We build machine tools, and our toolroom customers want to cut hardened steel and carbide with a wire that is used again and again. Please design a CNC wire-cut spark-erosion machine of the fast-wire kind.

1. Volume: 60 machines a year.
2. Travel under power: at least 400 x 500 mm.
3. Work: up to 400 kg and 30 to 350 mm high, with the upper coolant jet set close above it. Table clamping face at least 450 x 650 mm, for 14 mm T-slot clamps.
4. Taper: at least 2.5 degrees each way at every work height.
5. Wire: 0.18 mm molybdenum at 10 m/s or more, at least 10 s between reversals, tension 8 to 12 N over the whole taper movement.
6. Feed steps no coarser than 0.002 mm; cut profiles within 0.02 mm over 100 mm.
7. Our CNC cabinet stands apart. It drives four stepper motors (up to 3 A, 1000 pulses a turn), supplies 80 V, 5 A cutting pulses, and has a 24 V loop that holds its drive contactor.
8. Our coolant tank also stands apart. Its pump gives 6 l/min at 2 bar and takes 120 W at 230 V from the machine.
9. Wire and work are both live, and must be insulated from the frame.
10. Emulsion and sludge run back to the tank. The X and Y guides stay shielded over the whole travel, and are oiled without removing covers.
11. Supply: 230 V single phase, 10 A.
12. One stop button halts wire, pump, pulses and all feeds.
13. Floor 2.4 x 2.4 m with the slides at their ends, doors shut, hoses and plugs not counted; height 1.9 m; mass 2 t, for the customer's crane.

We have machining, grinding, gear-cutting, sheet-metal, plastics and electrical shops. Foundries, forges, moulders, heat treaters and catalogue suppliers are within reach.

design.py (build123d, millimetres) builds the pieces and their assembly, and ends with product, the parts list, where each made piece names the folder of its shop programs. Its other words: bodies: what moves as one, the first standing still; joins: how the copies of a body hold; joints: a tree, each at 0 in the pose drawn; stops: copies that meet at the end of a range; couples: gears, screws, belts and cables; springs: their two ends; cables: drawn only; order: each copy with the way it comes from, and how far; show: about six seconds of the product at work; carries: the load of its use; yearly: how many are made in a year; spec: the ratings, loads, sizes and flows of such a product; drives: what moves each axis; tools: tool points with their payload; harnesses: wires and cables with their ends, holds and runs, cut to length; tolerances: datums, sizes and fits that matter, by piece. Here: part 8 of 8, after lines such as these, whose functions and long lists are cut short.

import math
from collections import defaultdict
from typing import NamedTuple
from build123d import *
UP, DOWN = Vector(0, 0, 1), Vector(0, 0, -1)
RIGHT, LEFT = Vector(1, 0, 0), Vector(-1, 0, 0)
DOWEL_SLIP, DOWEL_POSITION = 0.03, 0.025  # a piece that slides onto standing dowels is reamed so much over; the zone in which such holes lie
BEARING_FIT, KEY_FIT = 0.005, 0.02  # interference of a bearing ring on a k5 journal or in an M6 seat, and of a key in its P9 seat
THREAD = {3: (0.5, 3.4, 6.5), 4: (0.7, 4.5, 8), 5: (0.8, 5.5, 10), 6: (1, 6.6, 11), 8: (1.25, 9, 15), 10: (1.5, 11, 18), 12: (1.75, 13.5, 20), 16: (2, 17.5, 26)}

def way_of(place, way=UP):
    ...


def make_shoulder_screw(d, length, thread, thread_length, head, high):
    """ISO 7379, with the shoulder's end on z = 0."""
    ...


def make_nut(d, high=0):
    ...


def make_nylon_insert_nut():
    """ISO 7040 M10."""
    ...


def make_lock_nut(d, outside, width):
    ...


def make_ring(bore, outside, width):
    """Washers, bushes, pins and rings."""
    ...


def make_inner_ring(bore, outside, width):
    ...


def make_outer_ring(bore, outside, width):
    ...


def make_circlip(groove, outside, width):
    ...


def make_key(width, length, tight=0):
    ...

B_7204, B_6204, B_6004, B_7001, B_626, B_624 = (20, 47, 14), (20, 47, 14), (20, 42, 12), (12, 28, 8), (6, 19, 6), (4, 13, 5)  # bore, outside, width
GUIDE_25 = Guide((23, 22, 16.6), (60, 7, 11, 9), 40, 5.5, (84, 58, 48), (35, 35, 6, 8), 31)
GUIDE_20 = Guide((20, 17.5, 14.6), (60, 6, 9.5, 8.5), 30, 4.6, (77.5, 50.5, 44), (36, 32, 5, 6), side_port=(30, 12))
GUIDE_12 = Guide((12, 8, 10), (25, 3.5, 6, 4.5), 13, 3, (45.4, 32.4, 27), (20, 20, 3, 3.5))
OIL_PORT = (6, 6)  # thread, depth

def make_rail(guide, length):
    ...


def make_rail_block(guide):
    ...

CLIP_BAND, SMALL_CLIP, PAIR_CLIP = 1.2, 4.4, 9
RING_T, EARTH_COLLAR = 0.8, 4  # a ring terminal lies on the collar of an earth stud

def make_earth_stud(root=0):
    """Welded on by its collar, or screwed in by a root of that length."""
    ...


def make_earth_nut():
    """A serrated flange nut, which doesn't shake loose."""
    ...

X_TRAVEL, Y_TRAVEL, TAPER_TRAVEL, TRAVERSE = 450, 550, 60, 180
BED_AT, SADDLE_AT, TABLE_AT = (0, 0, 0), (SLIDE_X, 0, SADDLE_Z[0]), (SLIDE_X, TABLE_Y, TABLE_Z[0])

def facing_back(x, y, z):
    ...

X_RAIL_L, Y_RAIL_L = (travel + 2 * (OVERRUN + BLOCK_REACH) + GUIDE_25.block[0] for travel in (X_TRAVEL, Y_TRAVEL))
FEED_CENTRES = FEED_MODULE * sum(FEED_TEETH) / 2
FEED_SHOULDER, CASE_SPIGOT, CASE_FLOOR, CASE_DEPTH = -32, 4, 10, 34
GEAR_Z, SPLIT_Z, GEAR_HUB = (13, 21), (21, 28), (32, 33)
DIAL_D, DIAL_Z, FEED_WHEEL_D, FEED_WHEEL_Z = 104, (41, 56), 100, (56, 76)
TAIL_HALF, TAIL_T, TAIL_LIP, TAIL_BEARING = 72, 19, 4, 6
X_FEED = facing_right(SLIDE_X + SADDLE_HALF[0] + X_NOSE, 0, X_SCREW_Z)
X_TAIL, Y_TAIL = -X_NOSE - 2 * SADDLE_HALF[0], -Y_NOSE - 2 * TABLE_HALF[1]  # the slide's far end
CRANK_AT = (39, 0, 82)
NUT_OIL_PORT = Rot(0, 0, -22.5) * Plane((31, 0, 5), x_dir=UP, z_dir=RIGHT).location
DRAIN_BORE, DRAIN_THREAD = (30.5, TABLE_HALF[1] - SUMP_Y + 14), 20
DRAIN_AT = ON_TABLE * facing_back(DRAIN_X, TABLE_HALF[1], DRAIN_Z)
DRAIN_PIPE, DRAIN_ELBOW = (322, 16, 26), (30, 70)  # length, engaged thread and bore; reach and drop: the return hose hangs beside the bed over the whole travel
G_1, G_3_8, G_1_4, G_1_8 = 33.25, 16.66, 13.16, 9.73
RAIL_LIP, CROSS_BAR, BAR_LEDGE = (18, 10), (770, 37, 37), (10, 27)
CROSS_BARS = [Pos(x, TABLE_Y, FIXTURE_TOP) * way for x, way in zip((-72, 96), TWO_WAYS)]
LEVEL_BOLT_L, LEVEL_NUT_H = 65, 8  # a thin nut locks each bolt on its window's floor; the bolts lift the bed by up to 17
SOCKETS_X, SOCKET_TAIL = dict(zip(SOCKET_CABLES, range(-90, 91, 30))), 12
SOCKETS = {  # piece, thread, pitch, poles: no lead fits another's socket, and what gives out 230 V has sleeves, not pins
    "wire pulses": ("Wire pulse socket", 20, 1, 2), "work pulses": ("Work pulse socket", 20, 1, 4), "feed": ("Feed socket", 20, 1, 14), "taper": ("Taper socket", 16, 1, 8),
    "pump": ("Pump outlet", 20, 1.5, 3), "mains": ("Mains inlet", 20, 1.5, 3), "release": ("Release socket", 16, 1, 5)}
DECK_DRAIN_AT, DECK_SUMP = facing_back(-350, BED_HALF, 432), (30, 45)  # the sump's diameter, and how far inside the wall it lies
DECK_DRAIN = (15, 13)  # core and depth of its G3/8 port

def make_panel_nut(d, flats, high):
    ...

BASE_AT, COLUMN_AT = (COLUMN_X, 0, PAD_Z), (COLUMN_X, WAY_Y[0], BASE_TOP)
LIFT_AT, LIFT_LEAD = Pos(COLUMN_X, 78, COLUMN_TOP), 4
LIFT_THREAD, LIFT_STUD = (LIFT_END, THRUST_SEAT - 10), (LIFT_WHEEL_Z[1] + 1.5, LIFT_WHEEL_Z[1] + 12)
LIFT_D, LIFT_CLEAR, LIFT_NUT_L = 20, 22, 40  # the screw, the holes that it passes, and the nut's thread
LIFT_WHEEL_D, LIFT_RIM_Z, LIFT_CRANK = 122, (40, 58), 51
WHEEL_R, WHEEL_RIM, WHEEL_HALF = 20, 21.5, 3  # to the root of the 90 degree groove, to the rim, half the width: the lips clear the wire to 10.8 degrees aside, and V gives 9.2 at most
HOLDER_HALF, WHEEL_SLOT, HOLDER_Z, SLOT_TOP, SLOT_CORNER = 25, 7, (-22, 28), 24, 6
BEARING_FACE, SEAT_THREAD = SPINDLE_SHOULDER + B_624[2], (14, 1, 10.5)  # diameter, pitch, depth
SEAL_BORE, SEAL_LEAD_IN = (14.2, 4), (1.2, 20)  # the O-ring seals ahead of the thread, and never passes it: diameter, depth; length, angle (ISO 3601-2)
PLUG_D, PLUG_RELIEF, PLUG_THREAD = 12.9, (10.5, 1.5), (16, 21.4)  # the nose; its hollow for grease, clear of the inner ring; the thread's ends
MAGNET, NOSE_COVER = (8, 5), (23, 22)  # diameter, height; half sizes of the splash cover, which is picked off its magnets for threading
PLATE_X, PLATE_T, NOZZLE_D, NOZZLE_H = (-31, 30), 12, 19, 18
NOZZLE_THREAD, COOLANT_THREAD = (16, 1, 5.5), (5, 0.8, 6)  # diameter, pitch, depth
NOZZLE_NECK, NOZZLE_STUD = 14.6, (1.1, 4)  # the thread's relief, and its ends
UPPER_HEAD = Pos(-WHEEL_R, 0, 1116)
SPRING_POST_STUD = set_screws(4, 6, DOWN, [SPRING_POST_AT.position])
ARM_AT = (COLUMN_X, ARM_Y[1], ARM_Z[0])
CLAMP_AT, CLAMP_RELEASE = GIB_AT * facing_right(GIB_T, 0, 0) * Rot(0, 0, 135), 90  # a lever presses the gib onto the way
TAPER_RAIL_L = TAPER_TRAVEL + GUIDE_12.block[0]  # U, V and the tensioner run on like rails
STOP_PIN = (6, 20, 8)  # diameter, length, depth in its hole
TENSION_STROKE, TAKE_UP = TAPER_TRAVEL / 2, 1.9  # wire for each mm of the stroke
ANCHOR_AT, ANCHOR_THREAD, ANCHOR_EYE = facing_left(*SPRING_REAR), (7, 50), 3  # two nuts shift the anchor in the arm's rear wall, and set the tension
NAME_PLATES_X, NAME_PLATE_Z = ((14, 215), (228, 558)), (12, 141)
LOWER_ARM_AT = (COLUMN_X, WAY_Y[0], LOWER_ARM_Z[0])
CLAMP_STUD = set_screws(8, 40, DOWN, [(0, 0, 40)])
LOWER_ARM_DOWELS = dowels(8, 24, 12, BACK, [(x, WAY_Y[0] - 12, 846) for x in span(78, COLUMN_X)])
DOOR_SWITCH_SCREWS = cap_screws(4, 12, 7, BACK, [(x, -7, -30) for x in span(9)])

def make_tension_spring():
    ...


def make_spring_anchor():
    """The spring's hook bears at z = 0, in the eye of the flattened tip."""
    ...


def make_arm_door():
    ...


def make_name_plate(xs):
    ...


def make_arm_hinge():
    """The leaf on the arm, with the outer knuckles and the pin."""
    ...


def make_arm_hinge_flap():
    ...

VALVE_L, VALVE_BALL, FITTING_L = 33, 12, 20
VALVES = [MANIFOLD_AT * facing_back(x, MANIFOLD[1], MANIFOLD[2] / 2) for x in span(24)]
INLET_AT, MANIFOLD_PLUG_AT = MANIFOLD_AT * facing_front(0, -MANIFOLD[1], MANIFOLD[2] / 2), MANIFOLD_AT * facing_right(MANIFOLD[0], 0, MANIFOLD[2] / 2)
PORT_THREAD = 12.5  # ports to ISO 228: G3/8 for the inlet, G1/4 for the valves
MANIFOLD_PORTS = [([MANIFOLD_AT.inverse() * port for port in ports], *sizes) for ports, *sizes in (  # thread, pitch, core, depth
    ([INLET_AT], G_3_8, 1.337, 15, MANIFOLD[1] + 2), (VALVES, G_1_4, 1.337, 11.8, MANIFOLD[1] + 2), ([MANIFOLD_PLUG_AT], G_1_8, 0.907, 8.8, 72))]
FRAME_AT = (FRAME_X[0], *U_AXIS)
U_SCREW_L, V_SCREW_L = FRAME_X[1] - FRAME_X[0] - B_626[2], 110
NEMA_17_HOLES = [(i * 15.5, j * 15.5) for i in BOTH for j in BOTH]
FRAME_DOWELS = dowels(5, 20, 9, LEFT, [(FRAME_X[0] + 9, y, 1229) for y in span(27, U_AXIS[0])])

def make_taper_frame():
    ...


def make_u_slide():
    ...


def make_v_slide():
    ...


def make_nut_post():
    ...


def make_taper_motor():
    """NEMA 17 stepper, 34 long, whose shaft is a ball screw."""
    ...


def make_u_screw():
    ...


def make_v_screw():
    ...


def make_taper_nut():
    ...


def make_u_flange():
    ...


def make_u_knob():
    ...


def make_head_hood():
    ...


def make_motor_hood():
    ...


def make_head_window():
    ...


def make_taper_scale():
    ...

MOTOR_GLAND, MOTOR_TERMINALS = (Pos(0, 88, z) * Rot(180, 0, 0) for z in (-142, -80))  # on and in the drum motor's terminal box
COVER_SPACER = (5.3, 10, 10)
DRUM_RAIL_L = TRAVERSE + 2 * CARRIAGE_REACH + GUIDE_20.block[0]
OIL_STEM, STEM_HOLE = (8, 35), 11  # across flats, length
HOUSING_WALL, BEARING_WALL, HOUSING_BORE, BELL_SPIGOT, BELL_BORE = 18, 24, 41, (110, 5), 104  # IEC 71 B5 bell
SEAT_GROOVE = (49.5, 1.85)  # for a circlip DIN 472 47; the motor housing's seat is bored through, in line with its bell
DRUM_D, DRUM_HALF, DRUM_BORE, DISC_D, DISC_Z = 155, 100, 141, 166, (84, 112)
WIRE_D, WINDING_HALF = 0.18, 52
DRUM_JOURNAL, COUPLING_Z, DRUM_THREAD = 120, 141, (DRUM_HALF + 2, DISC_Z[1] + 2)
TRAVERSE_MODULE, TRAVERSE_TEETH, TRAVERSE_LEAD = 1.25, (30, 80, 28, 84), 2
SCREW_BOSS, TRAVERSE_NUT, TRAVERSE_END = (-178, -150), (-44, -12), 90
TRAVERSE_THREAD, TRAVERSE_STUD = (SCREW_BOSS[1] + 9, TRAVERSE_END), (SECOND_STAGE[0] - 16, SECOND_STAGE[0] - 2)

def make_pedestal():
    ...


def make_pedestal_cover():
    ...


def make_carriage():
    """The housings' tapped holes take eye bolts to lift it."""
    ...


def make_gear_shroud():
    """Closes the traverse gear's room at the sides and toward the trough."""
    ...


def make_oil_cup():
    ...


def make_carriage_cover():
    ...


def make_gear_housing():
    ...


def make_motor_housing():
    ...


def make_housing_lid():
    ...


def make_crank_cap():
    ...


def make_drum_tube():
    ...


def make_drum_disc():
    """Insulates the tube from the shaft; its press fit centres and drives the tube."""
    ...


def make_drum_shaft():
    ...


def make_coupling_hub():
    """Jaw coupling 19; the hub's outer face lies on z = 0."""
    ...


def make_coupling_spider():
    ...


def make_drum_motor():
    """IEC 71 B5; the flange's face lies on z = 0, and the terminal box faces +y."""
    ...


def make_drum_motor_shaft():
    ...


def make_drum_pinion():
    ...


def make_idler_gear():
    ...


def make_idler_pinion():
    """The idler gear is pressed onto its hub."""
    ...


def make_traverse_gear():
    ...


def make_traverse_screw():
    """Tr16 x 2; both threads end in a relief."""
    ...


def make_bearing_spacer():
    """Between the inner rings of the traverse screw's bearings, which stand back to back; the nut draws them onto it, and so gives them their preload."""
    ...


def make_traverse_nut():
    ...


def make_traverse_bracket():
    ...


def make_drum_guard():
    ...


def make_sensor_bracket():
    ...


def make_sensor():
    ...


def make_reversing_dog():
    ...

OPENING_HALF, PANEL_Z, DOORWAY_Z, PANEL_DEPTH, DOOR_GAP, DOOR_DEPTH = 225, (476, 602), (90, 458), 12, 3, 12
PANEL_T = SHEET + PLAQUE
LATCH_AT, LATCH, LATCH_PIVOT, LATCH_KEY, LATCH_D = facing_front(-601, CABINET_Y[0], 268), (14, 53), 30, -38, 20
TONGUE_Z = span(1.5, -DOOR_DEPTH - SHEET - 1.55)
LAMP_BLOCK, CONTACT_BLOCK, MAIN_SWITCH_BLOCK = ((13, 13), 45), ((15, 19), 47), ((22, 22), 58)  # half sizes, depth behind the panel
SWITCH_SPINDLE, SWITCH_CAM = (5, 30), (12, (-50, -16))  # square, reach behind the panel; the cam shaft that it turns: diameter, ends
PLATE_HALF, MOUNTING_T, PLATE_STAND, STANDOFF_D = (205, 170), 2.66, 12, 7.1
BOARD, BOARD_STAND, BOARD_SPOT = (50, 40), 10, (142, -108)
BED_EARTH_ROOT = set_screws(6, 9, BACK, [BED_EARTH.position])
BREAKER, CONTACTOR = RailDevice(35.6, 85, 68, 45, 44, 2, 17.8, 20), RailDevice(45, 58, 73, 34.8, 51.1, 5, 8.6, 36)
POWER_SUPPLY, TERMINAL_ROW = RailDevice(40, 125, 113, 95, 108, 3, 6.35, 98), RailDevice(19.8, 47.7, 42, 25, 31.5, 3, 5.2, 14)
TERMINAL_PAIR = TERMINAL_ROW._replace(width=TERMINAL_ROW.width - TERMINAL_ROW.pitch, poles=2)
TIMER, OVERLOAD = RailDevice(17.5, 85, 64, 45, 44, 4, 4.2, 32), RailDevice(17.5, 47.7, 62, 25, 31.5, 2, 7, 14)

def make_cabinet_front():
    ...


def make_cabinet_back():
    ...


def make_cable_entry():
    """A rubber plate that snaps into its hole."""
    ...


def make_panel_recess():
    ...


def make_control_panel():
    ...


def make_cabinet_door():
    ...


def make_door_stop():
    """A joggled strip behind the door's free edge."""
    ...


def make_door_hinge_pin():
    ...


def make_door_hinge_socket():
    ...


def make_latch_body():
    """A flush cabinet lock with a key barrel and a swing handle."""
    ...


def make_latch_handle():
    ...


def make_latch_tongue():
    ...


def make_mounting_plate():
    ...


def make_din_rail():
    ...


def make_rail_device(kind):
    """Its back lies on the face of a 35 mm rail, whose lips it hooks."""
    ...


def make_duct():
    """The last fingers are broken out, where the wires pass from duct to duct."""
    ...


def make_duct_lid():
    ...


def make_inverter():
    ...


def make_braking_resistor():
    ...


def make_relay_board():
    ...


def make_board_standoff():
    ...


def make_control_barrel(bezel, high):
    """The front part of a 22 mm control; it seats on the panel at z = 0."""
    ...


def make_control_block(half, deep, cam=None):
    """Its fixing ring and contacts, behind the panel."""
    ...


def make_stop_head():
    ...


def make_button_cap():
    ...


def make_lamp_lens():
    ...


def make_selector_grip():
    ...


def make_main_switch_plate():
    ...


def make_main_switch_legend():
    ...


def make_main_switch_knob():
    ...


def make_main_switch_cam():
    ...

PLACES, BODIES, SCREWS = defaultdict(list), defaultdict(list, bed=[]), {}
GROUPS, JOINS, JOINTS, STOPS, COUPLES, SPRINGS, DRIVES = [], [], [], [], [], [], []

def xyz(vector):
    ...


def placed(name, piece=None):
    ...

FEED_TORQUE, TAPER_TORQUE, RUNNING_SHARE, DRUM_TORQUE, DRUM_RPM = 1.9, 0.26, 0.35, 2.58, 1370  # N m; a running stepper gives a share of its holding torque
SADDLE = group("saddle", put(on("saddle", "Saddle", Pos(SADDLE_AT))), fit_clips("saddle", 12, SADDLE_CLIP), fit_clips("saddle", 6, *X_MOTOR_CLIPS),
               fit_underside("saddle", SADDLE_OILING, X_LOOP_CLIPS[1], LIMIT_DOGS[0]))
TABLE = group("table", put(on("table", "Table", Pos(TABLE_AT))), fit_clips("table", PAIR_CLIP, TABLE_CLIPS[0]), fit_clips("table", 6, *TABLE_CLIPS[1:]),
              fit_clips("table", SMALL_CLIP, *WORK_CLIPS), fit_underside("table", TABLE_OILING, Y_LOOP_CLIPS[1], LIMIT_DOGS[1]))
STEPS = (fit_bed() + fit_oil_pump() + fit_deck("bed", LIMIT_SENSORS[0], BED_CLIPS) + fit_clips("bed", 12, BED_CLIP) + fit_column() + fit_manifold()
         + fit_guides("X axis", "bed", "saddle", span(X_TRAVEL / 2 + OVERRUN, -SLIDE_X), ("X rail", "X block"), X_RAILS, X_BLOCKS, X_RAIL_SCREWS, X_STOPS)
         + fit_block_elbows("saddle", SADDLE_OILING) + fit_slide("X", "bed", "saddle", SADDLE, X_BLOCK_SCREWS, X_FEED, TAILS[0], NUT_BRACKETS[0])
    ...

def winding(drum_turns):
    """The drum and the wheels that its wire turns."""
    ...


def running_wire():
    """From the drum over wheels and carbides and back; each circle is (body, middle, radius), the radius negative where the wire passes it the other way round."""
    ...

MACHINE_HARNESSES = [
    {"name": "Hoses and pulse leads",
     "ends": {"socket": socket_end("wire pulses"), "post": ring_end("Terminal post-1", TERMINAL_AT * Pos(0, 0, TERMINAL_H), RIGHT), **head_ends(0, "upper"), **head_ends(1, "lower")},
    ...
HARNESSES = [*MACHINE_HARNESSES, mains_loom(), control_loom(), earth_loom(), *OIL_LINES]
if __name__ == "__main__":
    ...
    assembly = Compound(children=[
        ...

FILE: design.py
        *placed("Spring anchor", make_spring_anchor()),  # Spring anchor
        *placed("Tension spring", make_tension_spring()),  # Tension spring
        *placed("Arm door", make_arm_door()),  # Arm door
        *placed("Small name plate", make_name_plate(NAME_PLATES_X[0])),  # Small name plate
        *placed("Large name plate", make_name_plate(NAME_PLATES_X[1])),  # Large name plate
        *placed("Arm hinge leaf", make_arm_hinge()),  # Arm hinge leaf
        *placed("Arm hinge flap", make_arm_hinge_flap()),  # Arm hinge flap
        *placed("Door magnet", make_ring(0, *MAGNET)),  # Door magnet
        *placed("Taper frame", make_taper_frame()),  # Taper frame
        *placed("U slide", make_u_slide()),  # U slide
        *placed("V slide", make_v_slide()),  # V slide
        *placed("Nut post", make_nut_post()),  # Nut post
        *placed("Taper rail", make_rail(GUIDE_12, TAPER_RAIL_L)),  # Taper rail
        *placed("Block 12", make_rail_block(GUIDE_12)),  # Block 12
        *placed("Stop pin", make_ring(0, *STOP_PIN[:2])),  # Stop pin
        *placed("U motor case", make_taper_motor()),  # U motor case
        *placed("U motor screw", make_u_screw()),  # U motor screw
        *placed("U ball nut", make_taper_nut()),  # U ball nut
        *placed("V motor case", make_taper_motor()),  # V motor case
        *placed("V motor screw", make_v_screw()),  # V motor screw
        *placed("V ball nut", make_taper_nut()),  # V ball nut
        *placed("Bearing 626 outer ring", make_outer_ring(*B_626)),  # Bearing 626 outer ring
        *placed("Bearing 626 inner ring", make_inner_ring(*B_626)),  # Bearing 626 inner ring
        *placed("U flange", make_u_flange()),  # U flange
        *placed("U knob", make_u_knob()),  # U knob
        *placed("Head hood", make_head_hood()),  # Head hood
        *placed("Motor hood", make_motor_hood()),  # Motor hood
        *placed("Head window", make_head_window()),  # Head window
        *placed("Taper scale", make_taper_scale()),  # Taper scale
        *placed("Pedestal", make_pedestal()),  # Pedestal
        *placed("Pedestal cover", make_pedestal_cover()),  # Pedestal cover
        *placed("Cover spacer", make_ring(*COVER_SPACER)),  # Cover spacer
        *placed("Drum rail", make_rail(GUIDE_20, DRUM_RAIL_L)),  # Drum rail
        *placed("Block 20", make_rail_block(GUIDE_20)),  # Block 20
        *placed("Carriage", make_carriage()),  # Carriage
        *placed("Carriage cover", make_carriage_cover()),  # Carriage cover
        *placed("Gear shroud", make_gear_shroud()),  # Gear shroud
        *placed("Oil cup", make_oil_cup()),  # Oil cup
        *placed("Traverse screw", make_traverse_screw()),  # Traverse screw
        *placed("Bearing spacer", make_bearing_spacer()),  # Bearing spacer
        *placed("Traverse nut", make_traverse_nut()),  # Traverse nut
        *placed("Traverse bracket", make_traverse_bracket()),  # Traverse bracket
        *placed("Seat circlip", make_circlip(HOUSING_BORE, SEAT_GROOVE[0], 1.75)),  # Seat circlip
        *placed("Bearing 7001 outer ring", make_outer_ring(*B_7001)),  # Bearing 7001 outer ring
        *placed("Bearing 7001 inner ring", make_inner_ring(*B_7001)),  # Bearing 7001 inner ring
        *placed("Key 4x12", make_key(4, 12, KEY_FIT)),  # Key 4x12
        *placed("Nylon-insert nut M10", make_nylon_insert_nut()),  # Nylon-insert nut M10
        *placed("Thin nut M16", make_nut(16, LEVEL_NUT_H)),  # Thin nut M16
        *placed("Traverse gear", make_traverse_gear()),  # Traverse gear
        *placed("Idler gear", make_idler_gear()),  # Idler gear
        *placed("Idler pinion", make_idler_pinion()),  # Idler pinion
        *placed("Idler bush", make_ring(12.02, 16, 28)),  # Idler bush
        *placed("Idler stud", make_shoulder_screw(12, 30, 10, 16, 18, 8)),  # Idler stud
        *placed("Drum pinion", make_drum_pinion()),  # Drum pinion
        *placed("Gear housing", make_gear_housing()),  # Gear housing
        *placed("Motor housing", make_motor_housing()),  # Motor housing
        *placed("Housing lid", make_housing_lid()),  # Housing lid
        *placed("Crank cap", make_crank_cap()),  # Crank cap
        *placed("Drum shaft", make_drum_shaft()),  # Drum shaft
        *placed("Drum tube", make_drum_tube()),  # Drum tube
        *placed("Drum disc", make_drum_disc()),  # Drum disc
        *placed("Wire winding", make_ring(DRUM_D, DRUM_D + 2 * WIRE_D, 2 * WINDING_HALF)),  # Wire winding
        *placed("Key 8x18", make_key(8, 18, KEY_FIT)),  # Key 8x18
        *placed("Lock nut M25", make_lock_nut(25, 38, 12)),  # Lock nut M25
        *placed("Bearing 6204 outer ring", make_outer_ring(*B_6204)),  # Bearing 6204 outer ring
        *placed("Bearing 6204 inner ring", make_inner_ring(*B_6204)),  # Bearing 6204 inner ring
        *placed("Coupling hub", make_coupling_hub()),  # Coupling hub
        *placed("Coupling spider", make_coupling_spider()),  # Coupling spider
        *placed("Drum motor case", make_drum_motor()),  # Drum motor case
        *placed("Drum motor shaft", make_drum_motor_shaft()),  # Drum motor shaft
        *placed("Drum guard", make_drum_guard()),  # Drum guard
        *placed("Sensor bracket", make_sensor_bracket()),  # Sensor bracket
        *placed("Sensor", make_sensor()),  # Sensor
        *placed("Sensor nut", make_panel_nut(12, 17, 4)),  # Sensor nut
        *placed("Reversing dog", make_reversing_dog()),  # Reversing dog
        *placed("Cabinet front", make_cabinet_front()),  # Cabinet front
        *placed("Cabinet back", make_cabinet_back()),  # Cabinet back
        *placed("Panel recess", make_panel_recess()),  # Panel recess
        *placed("Control panel", make_control_panel()),  # Control panel
        *placed("Cabinet door", make_cabinet_door()),  # Cabinet door
        *placed("Door stop", make_door_stop()),  # Door stop
        *placed("Door hinge pin", make_door_hinge_pin()),  # Door hinge pin
        *placed("Door hinge socket", make_door_hinge_socket()),  # Door hinge socket
        *placed("Latch body", make_latch_body()),  # Latch body
        *placed("Latch handle", make_latch_handle()),  # Latch handle
        *placed("Latch tongue", make_latch_tongue()),  # Latch tongue
        *placed("Lamp barrel", make_control_barrel(30, 6)),  # Lamp barrel
        *placed("Lamp lens", make_lamp_lens()),  # Lamp lens
        *placed("Lamp block", make_control_block(*LAMP_BLOCK)),  # Lamp block
        *placed("Stop barrel", make_control_barrel(46, 11)),  # Stop barrel
        *placed("Stop head", make_stop_head()),  # Stop head
        *placed("Button barrel", make_control_barrel(30, 12)),  # Button barrel
        *placed("Button cap", make_button_cap()),  # Button cap
        *placed("Selector barrel", make_control_barrel(30, 11)),  # Selector barrel
        *placed("Selector grip", make_selector_grip()),  # Selector grip
        *placed("Contact block", make_control_block(*CONTACT_BLOCK)),  # Contact block
        *placed("Stop block", make_control_block(*CONTACT_BLOCK)),  # Stop block
        *placed("Main switch plate", make_main_switch_plate()),  # Main switch plate
        *placed("Main switch legend", make_main_switch_legend()),  # Main switch legend
        *placed("Main switch knob", make_main_switch_knob()),  # Main switch knob
        *placed("Main switch block", make_control_block(*MAIN_SWITCH_BLOCK, SWITCH_CAM)),  # Main switch block
        *placed("Main switch cam", make_main_switch_cam()),  # Main switch cam
        *placed("Plate standoff", make_ring(5, STANDOFF_D, PLATE_STAND)),  # Plate standoff
        *placed("Mounting plate", make_mounting_plate()),  # Mounting plate
        *placed("DIN rail", make_din_rail()),  # DIN rail
        *placed("Duct", make_duct()),  # Duct
        *placed("Duct lid", make_duct_lid()),  # Duct lid
        *placed("Breaker", make_rail_device(BREAKER)),  # Breaker
        *placed("Off-delay timer", make_rail_device(TIMER)),  # Off-delay timer
        *placed("Pump overload", make_rail_device(OVERLOAD)),  # Pump overload
        *placed("Contactor", make_rail_device(CONTACTOR)),  # Contactor
        *placed("Power supply", make_rail_device(POWER_SUPPLY)),  # Power supply
        *placed("Terminal row", make_rail_device(TERMINAL_ROW)),  # Terminal row
        *placed("Terminal pair", make_rail_device(TERMINAL_PAIR)),  # Terminal pair
        *placed("Earth terminals", make_rail_device(TERMINAL_ROW)),  # Earth terminals
        *placed("Earth stud", make_earth_stud()),  # Earth stud
        *placed("Earth bolt", make_earth_stud(BED_EARTH_ROOT.length)),  # Earth bolt
        *placed("Earth nut", make_earth_nut()),  # Earth nut
        *placed("Cable entry", make_cable_entry()),  # Cable entry
        *placed("Inverter", make_inverter()),  # Inverter
        *placed("Braking resistor", make_braking_resistor()),  # Braking resistor
        *placed("Relay board", make_relay_board()),  # Relay board
        *placed("Board standoff", make_board_standoff()),  # Board standoff
        *placed("Bolt M8x20"),  # Bolt M8x20
        *placed("Bolt M16x65"),  # Bolt M16x65
        *placed("Set screw M4x5"),  # Set screw M4x5
        *placed("Set screw M4x10"),  # Set screw M4x10
        *placed("Set screw M5x6"),  # Set screw M5x6
        *placed("Set screw M5x10"),  # Set screw M5x10
        *placed("Set screw M6x6"),  # Set screw M6x6
        *placed("Set screw M6x35"),  # Set screw M6x35
        *placed("Cap screw M3x8"),  # Cap screw M3x8
        *placed("Cap screw M3x10"),  # Cap screw M3x10
        *placed("Cap screw M3x12"),  # Cap screw M3x12
        *placed("Cap screw M3x16"),  # Cap screw M3x16
        *placed("Cap screw M3x25"),  # Cap screw M3x25
        *placed("Cap screw M3x30"),  # Cap screw M3x30
        *placed("Cap screw M4x12"),  # Cap screw M4x12
        *placed("Cap screw M4x14"),  # Cap screw M4x14
        *placed("Cap screw M4x20"),  # Cap screw M4x20
        *placed("Cap screw M5x10"),  # Cap screw M5x10
        *placed("Cap screw M5x16"),  # Cap screw M5x16
        *placed("Cap screw M5x20"),  # Cap screw M5x20
        *placed("Cap screw M5x22"),  # Cap screw M5x22
        *placed("Cap screw M5x25"),  # Cap screw M5x25
        *placed("Cap screw M5x35"),  # Cap screw M5x35
        *placed("Cap screw M5x50"),  # Cap screw M5x50
        *placed("Cap screw M6x12"),  # Cap screw M6x12
        *placed("Cap screw M6x16"),  # Cap screw M6x16
        *placed("Cap screw M6x20"),  # Cap screw M6x20
        *placed("Cap screw M6x25"),  # Cap screw M6x25
        *placed("Cap screw M6x60"),  # Cap screw M6x60
        *placed("Cap screw M6x75"),  # Cap screw M6x75
        *placed("Cap screw M6x80"),  # Cap screw M6x80
        *placed("Cap screw M8x16"),  # Cap screw M8x16
        *placed("Cap screw M8x20"),  # Cap screw M8x20
        *placed("Cap screw M8x25"),  # Cap screw M8x25
        *placed("Cap screw M8x30"),  # Cap screw M8x30
        *placed("Cap screw M8x35"),  # Cap screw M8x35
        *placed("Cap screw M8x40"),  # Cap screw M8x40
        *placed("Cap screw M10x30"),  # Cap screw M10x30
        *placed("Cap screw M10x40"),  # Cap screw M10x40
        *placed("Cap screw M12x25"),  # Cap screw M12x25
        *placed("Pan screw M3x4"),  # Pan screw M3x4
        *placed("Pan screw M3x6"),  # Pan screw M3x6
        *placed("Pan screw M3x8"),  # Pan screw M3x8
        *placed("Pan screw M3x10"),  # Pan screw M3x10
        *placed("Pan screw M4x6"),  # Pan screw M4x6
        *placed("Pan screw M4x8"),  # Pan screw M4x8
        *placed("Pan screw M4x10"),  # Pan screw M4x10
        *placed("Pan screw M4x12"),  # Pan screw M4x12
        *placed("Pan screw M5x10"),  # Pan screw M5x10
        *placed("Pan screw M5x20"),  # Pan screw M5x20
        *placed("Pan screw M6x10"),  # Pan screw M6x10
    ])


# ---------------------------------------------------------------- product

IRON, MILD, DRAWN, C45, STAINLESS = "cast iron GJL-300", "mild steel S235", "steel DC01", "steel C45", "stainless steel 304"
ALLOY, ALLOY_SHEET, ACETAL, BEARING_STEEL = "aluminium 6061-T6", "aluminium 5052-H32", "acetal (POM)", "bearing steel 100Cr6"
DARK, WHITE, RED, BLACK = "#485459 paint", "#e4e8f0 paint", "#552422 paint", "#1e2024 paint"
GROUND, BRIGHT, BLACKENED, ZINC, BLACK_PLASTIC = "ground steel", "bright steel", "blackened steel", "zinc steel", "black plastic"


def made(material, finish, *names, **more):
    return {name: {"folder": name.lower().replace(" ", "_"), "material": material, "finish": finish, **more} for name in names}


def bought(title, *parts):
    """Each part is (name, material, finish, grams, threads...)."""
    return {name: {"bought": title, "material": material, "finish": finish, "grams": grams, **({"threads": threads} if threads else {})} for name, material, finish, grams, *threads in parts}


def standard(title, *names):
    return {name: {"bought": title} for name in names}


def male(d, pitch, start, end, x=0, y=0):
    return {"male": True, "d": d, "pitch": pitch, "from": [x, y, start], "to": [x, y, end]}


def female(*sizes):
    return {**male(*sizes), "male": False}


def tapped(d, pitch, mouth, depth):
    return {"male": False, "d": d, "pitch": pitch, "from": xyz(mouth.position), "to": xyz(mouth.position - way_of(mouth) * depth)}


def oil_thread(port):
    return tapped(OIL_PORT[0], 1, port, OIL_PORT[1])


def guide_set(size, guide, length, rail, runner, grams_a_mm, grams):
    d, depth = guide.taps[2:]
    return bought(f"profile rail and carriage {size}, standard, {length:.0f} long", (rail, BEARING_STEEL, GROUND, round(grams_a_mm * length)),
                  (runner, BEARING_STEEL, GROUND, grams, *[female(d, THREAD[d][0], z, z - depth, x, y) for x, y, z in guide.block_holes()],
                   *[oil_thread(port) for port in guide.oil_ports()]))


def feed_set(tag, tail):
    return bought(f"ball screw and double nut 25 x 5, ground, thread {FEED_SHOULDER - tail - TAIL_BEARING - B_6004[2]}",
                  (f"{tag} ball screw", BEARING_STEEL, BRIGHT, round(-3.6 * tail), male(20, 1, -CASE_SPIGOT, GEAR_Z[0]), male(10, 1.5, FEED_WHEEL_Z[1], FEED_WHEEL_Z[1] + 12)),
                  (f"{tag} ball nut", BEARING_STEEL, BRIGHT, 620, oil_thread(NUT_OIL_PORT)))


def taper_set(tag, length):
    return bought(f"ball screw stepper motor NEMA 17 x 34, 1.3 A, 0.26 N m, screw 8 x 2, {length} long",
                  (f"{tag} motor case", "steel", BLACK, 215, *[female(3, 0.5, 0, -4.5, x, y) for x, y in NEMA_17_HOLES]),
                  (f"{tag} motor screw", BEARING_STEEL, BRIGHT, round(0.35 * length) + 10), (f"{tag} ball nut", BEARING_STEEL, BRIGHT, 22))


def connector(name, title, material="zinc", finish="nickel"):
    piece, d, pitch, _ = SOCKETS[name]
    return bought(title, (piece, material, finish, {16: 11, 20: 18}[d], male(d, pitch, 0, -SOCKET_TAIL)))


def ball_bearings(*sizes):
    return {f"Bearing {size} {ring} ring": {"bought": f"BEARING {size}"} for size in sizes for ring in ("outer", "inner")}


BARREL, COLLAR = male(22, 1.5, -1, -14), female(22, 1.5, -PANEL_T, -14)
PIECES = {
    **made(IRON, DARK, "Bed", threads=[tapped(G_3_8, 1.337, DECK_DRAIN_AT, DECK_DRAIN[1])]),
    **made(IRON, DARK, "Saddle", "Column base", "Pedestal", "Gear housing", "Motor housing", "Gear case", "Nut bracket", "Traverse bracket"),
    **made(IRON, "grey steel", "Carriage"),
    **made(IRON, "grey steel", "Table", threads=[tapped(G_1, 2.309, Pos(TABLE_AT).inverse() * DRAIN_AT, DRAIN_THREAD)]),
    **made(IRON, GROUND, "Column", inside=BLACK),
    **made(IRON, RED, "Upper arm", "Lower arm"),
    **made(IRON, BLACK, "Taper frame", "U slide"),
    **made(DRAWN, WHITE, "X cover top", "X cover cheek", "X cover fork", "Rear cover top", "Rear cover cheek", "Y cover top", "Y cover cheek", "Y cover fork", "Y drain fork",
           "Saddle skirt", "Table skirt", "Tray", "Tray cheek", "Tray screen", "Drum guard", "Carriage cover", "Arm door", "Lifting cap", "Pointer"),
    **made(DRAWN, DARK, "Cabinet front", "Cabinet back", "Cabinet door", "Panel recess", "Door stop", "Socket plate", "Socket shelf", "Hatch", "Pedestal cover", "Housing lid", "Crank cap", "Gear lid"),
    **made(DRAWN, BLACK, "Head hood", "Motor hood", "Nose cover"),
    **made("galvanised steel DX51D", ZINC, "Mounting plate", "Sensor bracket", "Reversing dog", "Limit dog", "Gear shroud"),
    **made("copper", "copper", "Oil spout"),
    **made(ALLOY_SHEET, WHITE, "X scale", "Y scale", "Height scale", "Taper scale"),
    **made(ALLOY_SHEET, BLACK, "Control panel"),
    **made(ALLOY_SHEET, "#343d43 paint", "Small name plate", "Large name plate"),
    **made(C45, "grey steel", "Fixture foot", "Fixture rail", "Cross bar"),
    **made(C45, GROUND, "Keeper", "Gib", "Drum tube"),
    **made(C45, BRIGHT, "Feed pinion", "Feed gear", "Split gear", "Drum pinion", "Idler gear", "Idler pinion", "Traverse gear", "Bearing spacer"),
    **made(C45, BRIGHT, "Drum shaft", threads=[male(25, 1.5, *DRUM_THREAD)]),
    **made(C45, BLACKENED, "Lift screw", threads=[male(LIFT_D, LIFT_LEAD, *LIFT_THREAD), male(10, 1.5, *LIFT_STUD)]),
    **made(C45, BLACKENED, "Lift collar", "Stop collar"),
    **made("phosphor bronze", "bronze", "Lift nut", threads=[female(LIFT_D, LIFT_LEAD, 0, LIFT_NUT_L)]),
    **made(C45, BRIGHT, "Traverse screw", threads=[male(16, TRAVERSE_LEAD, *TRAVERSE_THREAD), male(10, 1.5, *TRAVERSE_STUD)]),
    **made("phosphor bronze", "bronze", "Traverse nut", threads=[female(16, TRAVERSE_LEAD, TRAVERSE_NUT[0] - 6, TRAVERSE_NUT[1])]),
    **made(MILD, BLACKENED, "Levelling pad", "End stop", "Tail plate", "V slide", "Nut post"),
    **made(STAINLESS, "stainless steel", "Upper head", "Lower head", "Rear head", "Wheel fork", "Tension fork", "Pin holder", "U flange", "U knob", "Lift cap"),
    **made(ALLOY, "aluminium", "Dial"),
    **made(ALLOY, "aluminium", "Manifold", threads=[tapped(thread, pitch, port, PORT_THREAD) for ports, thread, pitch, *_ in MANIFOLD_PORTS for port in ports]),
    **made(ALLOY, "chrome", "Lift handwheel", threads=[female(8, 1.25, LIFT_RIM_Z[1], LIFT_RIM_Z[1] - 13, LIFT_CRANK)]),
    **made(ALLOY, BLACK, "Feed handwheel", threads=[female(8, 1.25, CRANK_AT[2], CRANK_AT[2] - 13, CRANK_AT[0])]),
    **made(C45, "chrome", "Crank handle", threads=[male(8, 1.25, -2.5, -12)]),
    **made(BEARING_STEEL, GROUND, "Guide wheel", "Idler wheel", "Wheel spindle"),
    **made("brass C360", "brass", "Wheel flinger", "Contact sleeve"),
    **made("brass C360", "brass", "Bearing seat", threads=[female(*SEAT_THREAD[:2], HOLDER_HALF - SEAL_BORE[1], HOLDER_HALF - SEAT_THREAD[2])]),
    **made("brass C360", "brass", "Seat plug", threads=[male(*SEAT_THREAD[:2], *PLUG_THREAD)]),
    **made(ACETAL, BLACK_PLASTIC, "Wheel cap", "Rear wheel cap", threads=[male(*SEAT_THREAD[:2], *PLUG_THREAD)]),
    **made(ACETAL, BLACK_PLASTIC, "Nozzle core"),
    **made("rubber NBR", "black rubber", "Buffer pad"),
    **made("phenolic laminate", BLACK_PLASTIC, "Contact bush", "Contact washer", "Sleeve liner", "Wheel sleeve"),
    **made(ACETAL, "#b5302a plastic", "Nozzle", threads=[male(*NOZZLE_THREAD[:2], *NOZZLE_STUD)]),
    **made(STAINLESS, "stainless steel", "Nozzle plate", threads=[female(*NOZZLE_THREAD[:2], -PLATE_T, NOZZLE_THREAD[2] - PLATE_T, WHEEL_R)]),
    **made("acrylic", "clear", "Fixture post"),
    **made("acrylic", "#24222b plastic", "Head window"),
    **made("phenolic laminate", "#9a5228 plastic", "Drum disc"),
    **made("foam", "black rubber", "Tray gasket"),
    **made("felt", "grey felt", "Way wiper"),
    **made("FR4", "green plastic", "Relay board"),
    **guide_set(25, GUIDE_25, X_RAIL_L, "X rail", "X block", 3.21, 510),
    **guide_set(25, GUIDE_25, Y_RAIL_L, "Y rail", "Y block", 3.21, 510),
    **guide_set(20, GUIDE_20, DRUM_RAIL_L, "Drum rail", "Block 20", 2.21, 300),
    **guide_set("miniature 12", GUIDE_12, TAPER_RAIL_L, "Taper rail", "Block 12", 0.65, 54),
    **feed_set("X", X_TAIL), **feed_set("Y", Y_TAIL), **taper_set("U", U_SCREW_L), **taper_set("V", V_SCREW_L),
    **ball_bearings(624, 626, 6004, 6204),
    **bought("sealed angular contact ball bearing 7204 B 2RS, for paired mounting", ("Bearing 7204 outer ring", BEARING_STEEL, GROUND, 76),
             ("Bearing 7204 inner ring", BEARING_STEEL, GROUND, 35)),
    **bought("sealed angular contact ball bearing 7001 AC 2RS, ground for light preload in pairs", ("Bearing 7001 outer ring", BEARING_STEEL, GROUND, 14),
             ("Bearing 7001 inner ring", BEARING_STEEL, GROUND, 7)),
    **bought("axial ball bearing 51104, greased", ("Thrust bearing race", BEARING_STEEL, GROUND, 24), ("Thrust bearing washer", BEARING_STEEL, GROUND, 15)),
    **bought("stepper motor NEMA 23 x 76, 2.8 A, 1.9 N m", ("Feed motor case", "steel", BLACK, 1020), ("Feed motor shaft", "steel", BRIGHT, 31)),
    **bought("three-phase motor IEC 71 B5, 230 V 370 W, 1370 rpm", ("Drum motor case", "aluminium", DARK, 5780, tapped(20, 1.5, MOTOR_GLAND, 10)),
             ("Drum motor shaft", "steel", BRIGHT, 220)),
    **bought("jaw coupling 19, 40 x 66, bore 14, 17 N m", ("Coupling hub", "steel", BRIGHT, 235, tapped(5, 0.8, facing_back(0, 20, 12), 10.7)),
             ("Coupling spider", "polyurethane rubber", "red plastic", 10)),
    **bought("precision lock nut M20 x 1", ("Lock nut M20", "steel", BLACKENED, 35, female(20, 1, 0, 10))),
    **bought("precision lock nut M25 x 1.5", ("Lock nut M25", "steel", BLACKENED, 55, female(25, 1.5, 0, 12))),
    **bought("external circlip DIN 471 20 x 1.2", ("Tail circlip", "spring steel", BLACKENED, 1.3)),
    **bought("external circlip DIN 471 32 x 1.5", ("Gear circlip", "spring steel", BLACKENED, 3.5)),
    **bought("internal circlip DIN 472 47 x 1.75", ("Seat circlip", "spring steel", BLACKENED, 6.1)),
    **bought("parallel key DIN 6885 A 4 x 4 x 12", ("Key 4x12", C45, BRIGHT, 1.4)),
    **bought("parallel key DIN 6885 A 5 x 5 x 16", ("Key 5x16", C45, BRIGHT, 2.9)),
    **bought("parallel key DIN 6885 A 8 x 7 x 18", ("Key 8x18", C45, BRIGHT, 7.2)),
    **bought("compression spring 0.8 x 6 x 25", ("Gear spring", "spring steel", BRIGHT, 0.6)),
    **bought("extension spring 1 x 12 x 86, 64 coils, 0.12 N/mm, initial tension 3 N, with hooks", ("Tension spring", "spring steel", BRIGHT, 14)),
    **bought("grooved spring post M4", ("Spring post", STAINLESS, "stainless steel", 3, male(4, 0.7, 0, -SPRING_POST_STUD.length))),
    **bought("spring anchor stud M6, with eye", ("Spring anchor", STAINLESS, "stainless steel", 10, male(6, 1, *ANCHOR_THREAD))),
    **bought("shoulder screw ISO 7379 12 x 30, M10", ("Idler stud", "steel", BLACKENED, 50, male(10, 1.5, 0, -16))),
    **bought("sintered bronze bush 12 x 16 x 28", ("Idler bush", "sintered bronze", "bronze", 16)),
    **bought("sintered bronze bush 18 x 22 x 18", ("Lift bush", "sintered bronze", "bronze", 15)),
    **bought("adjustable clamping lever M8 x 40, 65 long", ("Clamp lever", "steel", BLACK, 90, male(CLAMP_STUD.d, THREAD[CLAMP_STUD.d][0], 0, CLAMP_STUD.length))),
    **bought("press-in ball oiler DIN 3410 F 6", ("Ball oiler", "brass", "brass", 1)),
    **bought("spacer ring 4.3 x 7 x 2", ("Tray spacer", STAINLESS, "stainless steel", 0.4)),
    **bought("spacer tube 5.3 x 10 x 10", ("Cover spacer", "steel", ZINC, 4.4)),
    **bought("polyurethane buffer 20 x 28, for M6", ("Buffer", "cast polyurethane", BLACK_PLASTIC, 9)),
    **bought("rubber counterbore plug 11, for M6", ("Counterbore plug", "rubber NBR", "grey rubber", 0.3)),
    **bought("T-slot nut DIN 508 M12 x 14", ("T-nut 14", "steel", BLACKENED, 35, female(12, 1.75, -8, 8))),
    **bought("T-slot nut DIN 508 M8 x 10", ("T-nut 10", "steel", BLACKENED, 13, female(8, 1.25, -6, 6))),
    **bought("square weld nut DIN 928 M8", ("Weld nut", "steel", WHITE, 7, female(8, 1.25, 0, 6.5))),
    **bought("pipe nipple G1, cut and threaded to 354", ("Drain pipe", "PVC", "grey plastic", 170, male(G_1, 2.309, 0, -DRAIN_PIPE[1]), male(G_1, 2.309, DRAIN_PIPE[0], sum(DRAIN_PIPE[:2])))),
    **bought("elbow hose tail 32 with union nut G1", ("Drain tail", "PVC", "grey plastic", 55, female(G_1, 2.309, 0, DRAIN_PIPE[1]))),
    **bought("push-in swivel elbow M5, for tube 6", ("Push elbow", "brass", "nickel", 9, male(5, 0.8, 0, -4))),
    **bought("straight push-in connector G1/4, for tube 6", ("Push fitting", "brass", "nickel", 20, male(G_1_4, 1.337, 0, -8))),

    **bought("socket pipe plug G1/8", ("Manifold plug", "brass", "brass", 4, male(G_1_8, 0.907, 0, -8))),
    **bought("hose tail G3/8 x 12", ("Inlet tail", "brass", "brass", 35, male(G_3_8, 1.337, 0, -9))),
    **bought("coolant ball valve G1/4, male to female, bore 6", ("Valve body", "brass", "nickel", 62, male(G_1_4, 1.337, 0, -9), female(G_1_4, 1.337, VALVE_L, VALVE_L - 9)),
             ("Valve handle", "brass", "red plastic", 20)),
    **{name: entry for d in (SMALL_CLIP, 6, 7, PAIR_CLIP, 12, 16.6, 19.2)
       for name, entry in bought(f"nylon cable clip {d}, for M4", (f"P-clip {d:.0f}", "PA6", BLACK_PLASTIC, round(0.3 + d / 20, 1))).items()},
    **bought("hand oil pump 0.5 l, 8 ml a stroke, two outlets", ("Oil pump head", "aluminium", "aluminium", 720), ("Oil pump tank", "PC", "clear", 80),
             ("Oil pump lever", "aluminium", BLACK, 35)),
    **{name: entry for ways in (1, 3, 5) for name, entry in bought(f"plain oil junction bar, {ways + 2} ports for tube 4",
                                                                   (f"Oil distributor {ways}", "brass", "brass", 75 + 55 * ways)).items()},
    **bought("swivel elbow M6 with metering restrictor and check valve, for tube 4", ("Oil elbow", "brass", "nickel", 9, male(6, 1, 0, -4))),
    **bought("hose tail G3/8 x 16", ("Deck drain tail", "brass", "brass", 45, male(G_3_8, 1.337, 0, -9))),
    **bought("inductive sensor 18 x 18 x 36, range 4, 24 V, PNP, normally closed, IP67", ("Limit sensor", "PBT-GF30", "#d9822b plastic", 20)),
    **bought("inductive sensor 8 x 8 x 40, flush, range 3, 24 V, PNP, normally open, IP67", ("Wire sensor", "brass", "nickel", 12)),
    **bought("plunger limit switch 28 x 16 x 34, 1 NO, 24 V 3 A, IP67, with lead", ("Door switch plunger", STAINLESS, "stainless steel", 3),
             ("Door switch case", "zinc", "#2f62a8 paint", 55, *[tapped(4, 0.7, mouth, 6) for mouth in DOOR_SWITCH_SCREWS.places(DOOR_SWITCH_SCREWS.grip, -1)])),
    **bought("elbow oil cup M6", ("Oil cup", "brass", "nickel", 12, male(6, 1, 0, -6))),
    **bought("lubricator extension M6, male to female, 35 long", ("Oil stem", "brass", "brass", 14, male(6, 1, 0, -5), female(6, 1, OIL_STEM[1], OIL_STEM[1] - 8))),
    **bought("conduit gland M25 x 1.5", ("Gland M25", "PA6", "#59636a plastic", 16, male(25, 1.5, 0, -10))),
    **bought("conduit gland M20 x 1.5", ("Gland M20", "PA6", "#59636a plastic", 11, male(20, 1.5, 0, -10))),
    **bought("cable gland M16 x 1.5, insert for three cables", ("Gland M16", "PA6", "#59636a plastic", 8, male(16, 1.5, 0, -10))),
    **bought("cable gland M12 x 1.5, IP68", ("Gland M12", "PA6", "#59636a plastic", 6, male(12, 1.5, 0, -10))),
    **bought("round cable entry grommet 60, for six cables, IP65", ("Cable entry", "rubber EPDM", "black rubber", 28)),
    **bought("weld-on earth stud M6 with collar", ("Earth stud", MILD, "copper", 7, male(6, 1, EARTH_COLLAR, EARTH_COLLAR + 10))),
    **bought("screw-in earth stud M6 with collar", ("Earth bolt", "brass", "brass", 9, male(6, 1, EARTH_COLLAR, EARTH_COLLAR + 10), male(6, 1, 0, -BED_EARTH_ROOT.length))),
    **bought("serrated flange lock nut DIN 6923 M6", ("Earth nut", "steel", ZINC, 3.4, female(6, 1, 0, 6))),
    **bought("carbide power feed contact 16 x 6 x 10", ("Carbide contact", "tungsten carbide", "grey steel", 25)),
    **bought("ruby guide pin 3 x 34", ("Ruby pin", "crystal sapphire", "red plastic", 1)),
    **bought("standoff insulator 22 x 25, M6 studs", ("Terminal post", "bakelite", "#8a2a22 plastic", 24, male(6, 1, 0, -8), male(6, 1, 25, 36))),
    **bought("molybdenum wire 0.18, 200 m", ("Wire winding", "molybdenum", "grey steel", 52)),
    **bought("butt hinge 30 x 32", ("Arm hinge leaf", STAINLESS, WHITE, 6), ("Arm hinge flap", STAINLESS, WHITE, 4)),
    **bought("weld-on lift-off hinge 14 x 80", ("Door hinge pin", MILD, DARK, 62), ("Door hinge socket", MILD, DARK, 40)),
    **bought("flush cabinet lock 28 x 106, swing handle, with key", ("Latch body", "zinc", "chrome", 105, male(LATCH_D, 1, 0, -DOOR_DEPTH, 0, LATCH_PIVOT)),
             ("Latch handle", "zinc", "chrome", 45, female(5, 0.8, TONGUE_Z[0] + 0.3, TONGUE_Z[0] + 11))),
    **bought("lock tongue 55", ("Latch tongue", "steel", ZINC, 25)),
    **bought("inductive sensor M12, 24 V, PNP", ("Sensor", "brass", "nickel", 25, male(12, 1, 0, -42))),
    **bought("panel nut M12 x 1", ("Sensor nut", "brass", "nickel", 4, female(12, 1, 0, 4))),
    **connector("mains", "panel inlet 7/8, male, 2 poles and leading earth, 300 V 12 A, insulated shell", "PA6", BLACK_PLASTIC),
    **connector("pump", "panel outlet 7/8, female, finger-safe, 2 poles and leading earth, 300 V 12 A, insulated shell", "PA6", BLACK_PLASTIC),
    **connector("wire pulses", "circular panel socket GX20, 2 poles, 250 V 10 A"), **connector("work pulses", "circular panel socket GX20, 4 poles, 250 V 10 A"),
    **connector("feed", "circular panel socket GX20, 14 poles, 125 V 5 A"), **connector("taper", "circular panel socket GX16, 8 poles, 125 V 4 A"),
    **connector("release", "circular panel socket GX16, 5 poles, 125 V 5 A"),
    **bought("panel nut M16 x 1", ("Small panel nut", "brass", "nickel", 3, female(16, 1, 0, 3))),
    **bought("panel nut M20 x 1.5", ("Connector nut", "brass", "nickel", 4, female(20, 1.5, 0, 3))),
    **bought("panel nut M20 x 1", ("Panel nut", "brass", "nickel", 4, female(20, 1, 0, 3))),
    **bought("signal lamp head 22 mm, green", ("Lamp barrel", "PA6", BLACK_PLASTIC, 8, BARREL), ("Lamp lens", "PC", "#1d9a62 plastic", 4)),
    **bought("emergency stop button 22 mm, 40 mm head, twist release", ("Stop barrel", "PA6", "yellow plastic", 14, BARREL), ("Stop head", "PA6", "red plastic", 14)),
    **bought("push button 22 mm, white", ("Button barrel", "zinc", "chrome", 22, BARREL), ("Button cap", "PA6", "white plastic", 5)),
    **bought("selector switch 22 mm, 2 positions, maintained", ("Selector barrel", "zinc", "chrome", 22, BARREL), ("Selector grip", "PA6", BLACK_PLASTIC, 9)),
    **bought("main switch handle 72 x 88, 22 mm mount", ("Main switch plate", "PA6", "white plastic", 35, BARREL), ("Main switch legend", "PC", BLACK_PLASTIC, 4),
             ("Main switch knob", "PA6", BLACK_PLASTIC, 18)),
    **bought("LED block 24 V 0.5 W with fixing ring", ("Lamp block", "PA6", "grey plastic", 16, COLLAR)),
    **bought("contact block 1 NO + 1 NC, 240 V 3 A, with fixing ring", ("Contact block", "PA6", "grey plastic", 32, COLLAR)),
    **bought("contact block 2 NC, positive opening, 240 V 3 A, with fixing ring", ("Stop block", "PA6", "grey plastic", 32, COLLAR)),
    **bought("rotary cam switch 2 poles, 400 V 20 A, with fixing ring", ("Main switch block", "PA6", "grey plastic", 106, COLLAR),
             ("Main switch cam", "PA6", BLACK_PLASTIC, 4)),
    **bought("DIN rail 35 x 7.5, 220 long", ("DIN rail", "steel", ZINC, 73)),
    **bought("slotted wiring duct 25 x 40, 220 long", ("Duct", "PVC", "grey plastic", 28)),
    **bought("snap-on lid for wiring duct 25, 220 long", ("Duct lid", "PVC", "grey plastic", 13)),
    **bought("DIN breaker 2 poles, C10, 230 V", ("Breaker", "PA6", "white plastic", 220)),
    **bought("DIN contactor 9 A, coil 24 V with suppressor", ("Contactor", "PA6", "grey plastic", 230)),
    **bought("DIN off-delay timer 24 V, with control input, output 1 A, set to 2 s", ("Off-delay timer", "PA6", "grey plastic", 60)),
    **bought("DIN thermal motor breaker 230 V 1 A, reset by hand", ("Pump overload", "PA6", BLACK_PLASTIC, 45)),
    **bought("DIN power supply 230 V to 24 V 5 A", ("Power supply", "aluminium", "aluminium", 432)),
    **bought("DIN terminals 2.5 mm2 for L, N and PE, with end plates", ("Terminal row", "PA6", "grey plastic", 36)),
    **bought("DIN terminals 2.5 mm2, two, with end plates", ("Terminal pair", "PA6", "orange plastic", 24)),
    **bought("DIN earth terminals 2.5 mm2, three, bonded by the rail", ("Earth terminals", "PA6", "#7fae2c plastic", 55)),
    **bought("frequency inverter 230 V 750 W", ("Inverter", "PC", "dark grey plastic", 1100)),
    **bought("aluminium-clad braking resistor 200 ohm 80 W, with leads", ("Braking resistor", "aluminium", "aluminium", 190)),
    **bought("hexagon standoff M3 x 10, male to female", ("Board standoff", "brass", "brass", 2, male(3, 0.5, -BOARD_STAND, -BOARD_STAND - 6), female(3, 0.5, 0, -6))),
    **{f"Dowel {size}": {"bought": f"ISO2338 {size}"} for size in ("5x20", "5x30", "6x28", "8x24", "8x40")},
    **standard("STANDOFF M5x12", "Plate standoff"), **standard("MAGNET 8x5", "Door magnet", "Cover magnet"), **standard("ISO2338 6x20", "Stop pin"), **standard("ISO7089 M10", "Washer M10"),
    **standard("ORING 12x1", "Cap ring"), **standard("ISO4035 M16", "Thin nut M16"), **standard("ISO7040 M10", "Nylon-insert nut M10"),
    **standard("DIN1587 M10", "Dome nut M10"), **standard("ISO7089 M6", "Washer M6"), **{f"Nut M{d}": {"bought": f"ISO4032 M{d}"} for d in (3, 4, 6)},
    **{name: {"bought": f"{kind} M{d}x{length}"} for name, (kind, d, length) in SCREWS.items()},
}


def blind_dowel_holes(pins, origin, side):
    """They can't be reamed together, so they are placed closely. The side is 1 in the piece that holds the pins, -1 in its mate."""
    return {"features": [{"at": xyz(seat + way * (pins.grip + side * pins.d) - origin), "size": "H7", "position": DOWEL_POSITION} for seat, way in pins.spots]}


WORK_KG, COOLANT_BAR, SHOW_TAPER = 450, 2, 16
WORK_WEIGHT, SHOW_TAKE_UP = round(9.81 * WORK_KG), round(SHOW_TAPER / TAKE_UP, 1)

product = {
    "name": "CNC wire-cut EDM machine",
    "yearly": 60,
    "pieces": PIECES,
    "bodies": dict(BODIES),
    "joins": JOINS,
    "joints": JOINTS,
    "stops": STOPS,
    "couples": COUPLES,
    "springs": SPRINGS,
    "drives": DRIVES,
    "tools": [*[{"on": f"Cross bar-{k}", "at": xyz(bar.position + UP * CROSS_BAR[2]), "payload_kg": WORK_KG / 2} for k, bar in enumerate(CROSS_BARS, 1)],
              {"on": "Upper head-1", "at": [0, 0, UPPER_HEAD.position.Z], "payload_kg": 1}],
    "carries": [{"on": ["Cross bar-1", "Cross bar-2"], "newtons": WORK_WEIGHT}],
    # Supplies: 230 V 10 A from the mains inlet, 3 x 1.5, by main switch and breaker; 24 V 5 A from the power supply, fused at 1.6 A on the relay board;
    #   steppers and 80 V 5 A pulses from the CNC cabinet, which stands apart.
    # Drum motor: 1.9 A, drum contactor and inverter, 4 x 0.75; it brakes into the resistor, 2 x 0.75. Coolant pump: 0.8 A, pump contactor, 1 A overload and pump outlet, 3 x 1.5.
    # X and Y motors: 2.8 A, feed socket, 4 x 0.5. U and V motors: 1.3 A, taper socket, 4 x 0.22. X and Y limit sensors: 24 V inputs of the CNC cabinet, feed socket, 3 x 0.14.
    # Pulses, 2.5 mm2: minus to the upper carbide contact and, by the terminal post, to the lower one; plus with the Y motor's cable to the back fixture rail.
    # Stop button, buttons, selectors and lamp (J2), three drum sensors (J3), door switch and wire sensor (J4): 24 V inputs of the relay board,
    #   which holds both contactors and reverses the inverter (J5), and releases the CNC cabinet's pulses and feed (J6, release socket).
    # The stop button's second break contact goes by two terminals and 2 x 0.5 to pins 4 and 5 of the release socket. It carries the 24 V coil current of the CNC cabinet's
    #   drive contactor, so the button, or a pulled plug, takes the power off the X, Y, U and V drivers and the pulse generator, whether the drum runs or stands.
    # A safety stop takes the inverter's run signal away at once; it brakes the drum in 1.2 s, and the off-delay timer opens its contactor after 2 s.
    # Earth: from the mains inlet to the terminal rail, and on to inverter, drum motor, power supply, pump outlet, bed, cabinet and door.
    "tolerances": {
        "Column": blind_dowel_holes(LOWER_ARM_DOWELS, COLUMN_AT, 1), "Lower arm": blind_dowel_holes(LOWER_ARM_DOWELS, LOWER_ARM_AT, -1),
        "Upper arm": blind_dowel_holes(FRAME_DOWELS, ARM_AT, 1), "Taper frame": blind_dowel_holes(FRAME_DOWELS, FRAME_AT, -1),
        # These are aligned and bolted first; then their dowel holes are reamed through both.
        "together": [["Bed", "Pedestal"], ["Bed", "Column base"], ["Column base", "Column"], ["Bed", "Nut bracket"], ["Saddle", "Nut bracket"],
                     ["Carriage", "Motor housing"], ["Carriage", "Gear housing"]],
    },
    "cables": [running_wire()],
    "harnesses": HARNESSES,
    "order": GROUPS + STEPS,
    "show": [
        {"move": {"arm clamp": CLAMP_RELEASE}, "seconds": 0.3},
        {"move": {"lift": -60}, "seconds": 1},
        {"move": {"arm clamp": 0}, "seconds": 0.3},
        {"move": {"X axis": 35, "U axis": SHOW_TAPER, "tensioner": SHOW_TAKE_UP, "V axis": -SHOW_TAPER, **winding(85)}, "seconds": 0.7},
        {"move": {"Y axis": -280, "V axis": SHOW_TAPER, **winding(-170)}, "seconds": 1.3},
        {"move": {"X axis": -60, "U axis": -SHOW_TAPER, "tensioner": -SHOW_TAKE_UP, **winding(0)}, "seconds": 0.9},
        {"move": {"Y axis": 0, "V axis": -SHOW_TAPER, **winding(170)}, "seconds": 1.3},
        {"move": {"X axis": 0, "U axis": 0, "tensioner": 0, "V axis": 0, **winding(0)}, "seconds": 0.7},
    ],
    "spec": {
        "size": [1865, None, 1700],
        "grams": 1650000,  # dry, without the CNC cabinet and the tank
        "volts": 230,
        "watts": 2000,
        # Sparks put no force on the work: the feeds overcome the guides' friction under the rated load.
        "work": [*[{"drive": axis, "by": "motor", "out": axis, "travel": travel, "newtons": newtons, "rated": next(d["rated"] for d in DRIVES if d["joint"] == axis)}
                   for axis, travel, newtons in (("X axis", X_TRAVEL, 200), ("Y axis", Y_TRAVEL, 200), ("U axis", TAPER_TRAVEL, 20), ("V axis", TAPER_TRAVEL, 20))],
                 {"drive": "drum", "by": "motor", "out": "traverse", "travel": TRAVERSE, "newtons": 50, "rated": 1000 * DRUM_TORQUE}],
        "loads": [*[{"on": f"Cross bar-{k}", "newtons": WORK_WEIGHT / 2, "way": xyz(DOWN)} for k in (1, 2)], {"in": "Manifold-1", "bar": COOLANT_BAR}],
        "flows": [{"of": "water", "bar": COOLANT_BAR, "in": xyz((INLET_AT * Pos(0, 0, 30)).position), "out": xyz((valve * Pos(0, 0, VALVE_L + FITTING_L - 3)).position),
                   "open": {name: 0}, "shut": {name: -90}, "bore": 4} for name, valve in zip(("upper valve", "lower valve"), VALVES)],
        "mates": [["Table-1", "T-slot 14"], ["Fixture rail-1", "T-slot 10"], ["Bed-1", "rail bed 25"], ["Nut bracket-1", "nut housing 25"],
                  ["Gear case-1", "NEMA 23 mount", xyz((X_FEED * Pos(FEED_CENTRES, 0, 0)).position), xyz(LEFT)],
                  ["Taper frame-1", "NEMA 17 mount"], ["Motor housing-1", "IEC 71 B5 bell"], ["Control panel-1", "22 hole"], ["Table-1", "G1 port"], ["Gear housing-1", "housing seat 6204"],
                  ["Manifold-1", "G3/8 port"], ["Sensor bracket-1", "sensor bracket M12"]],
    },
}
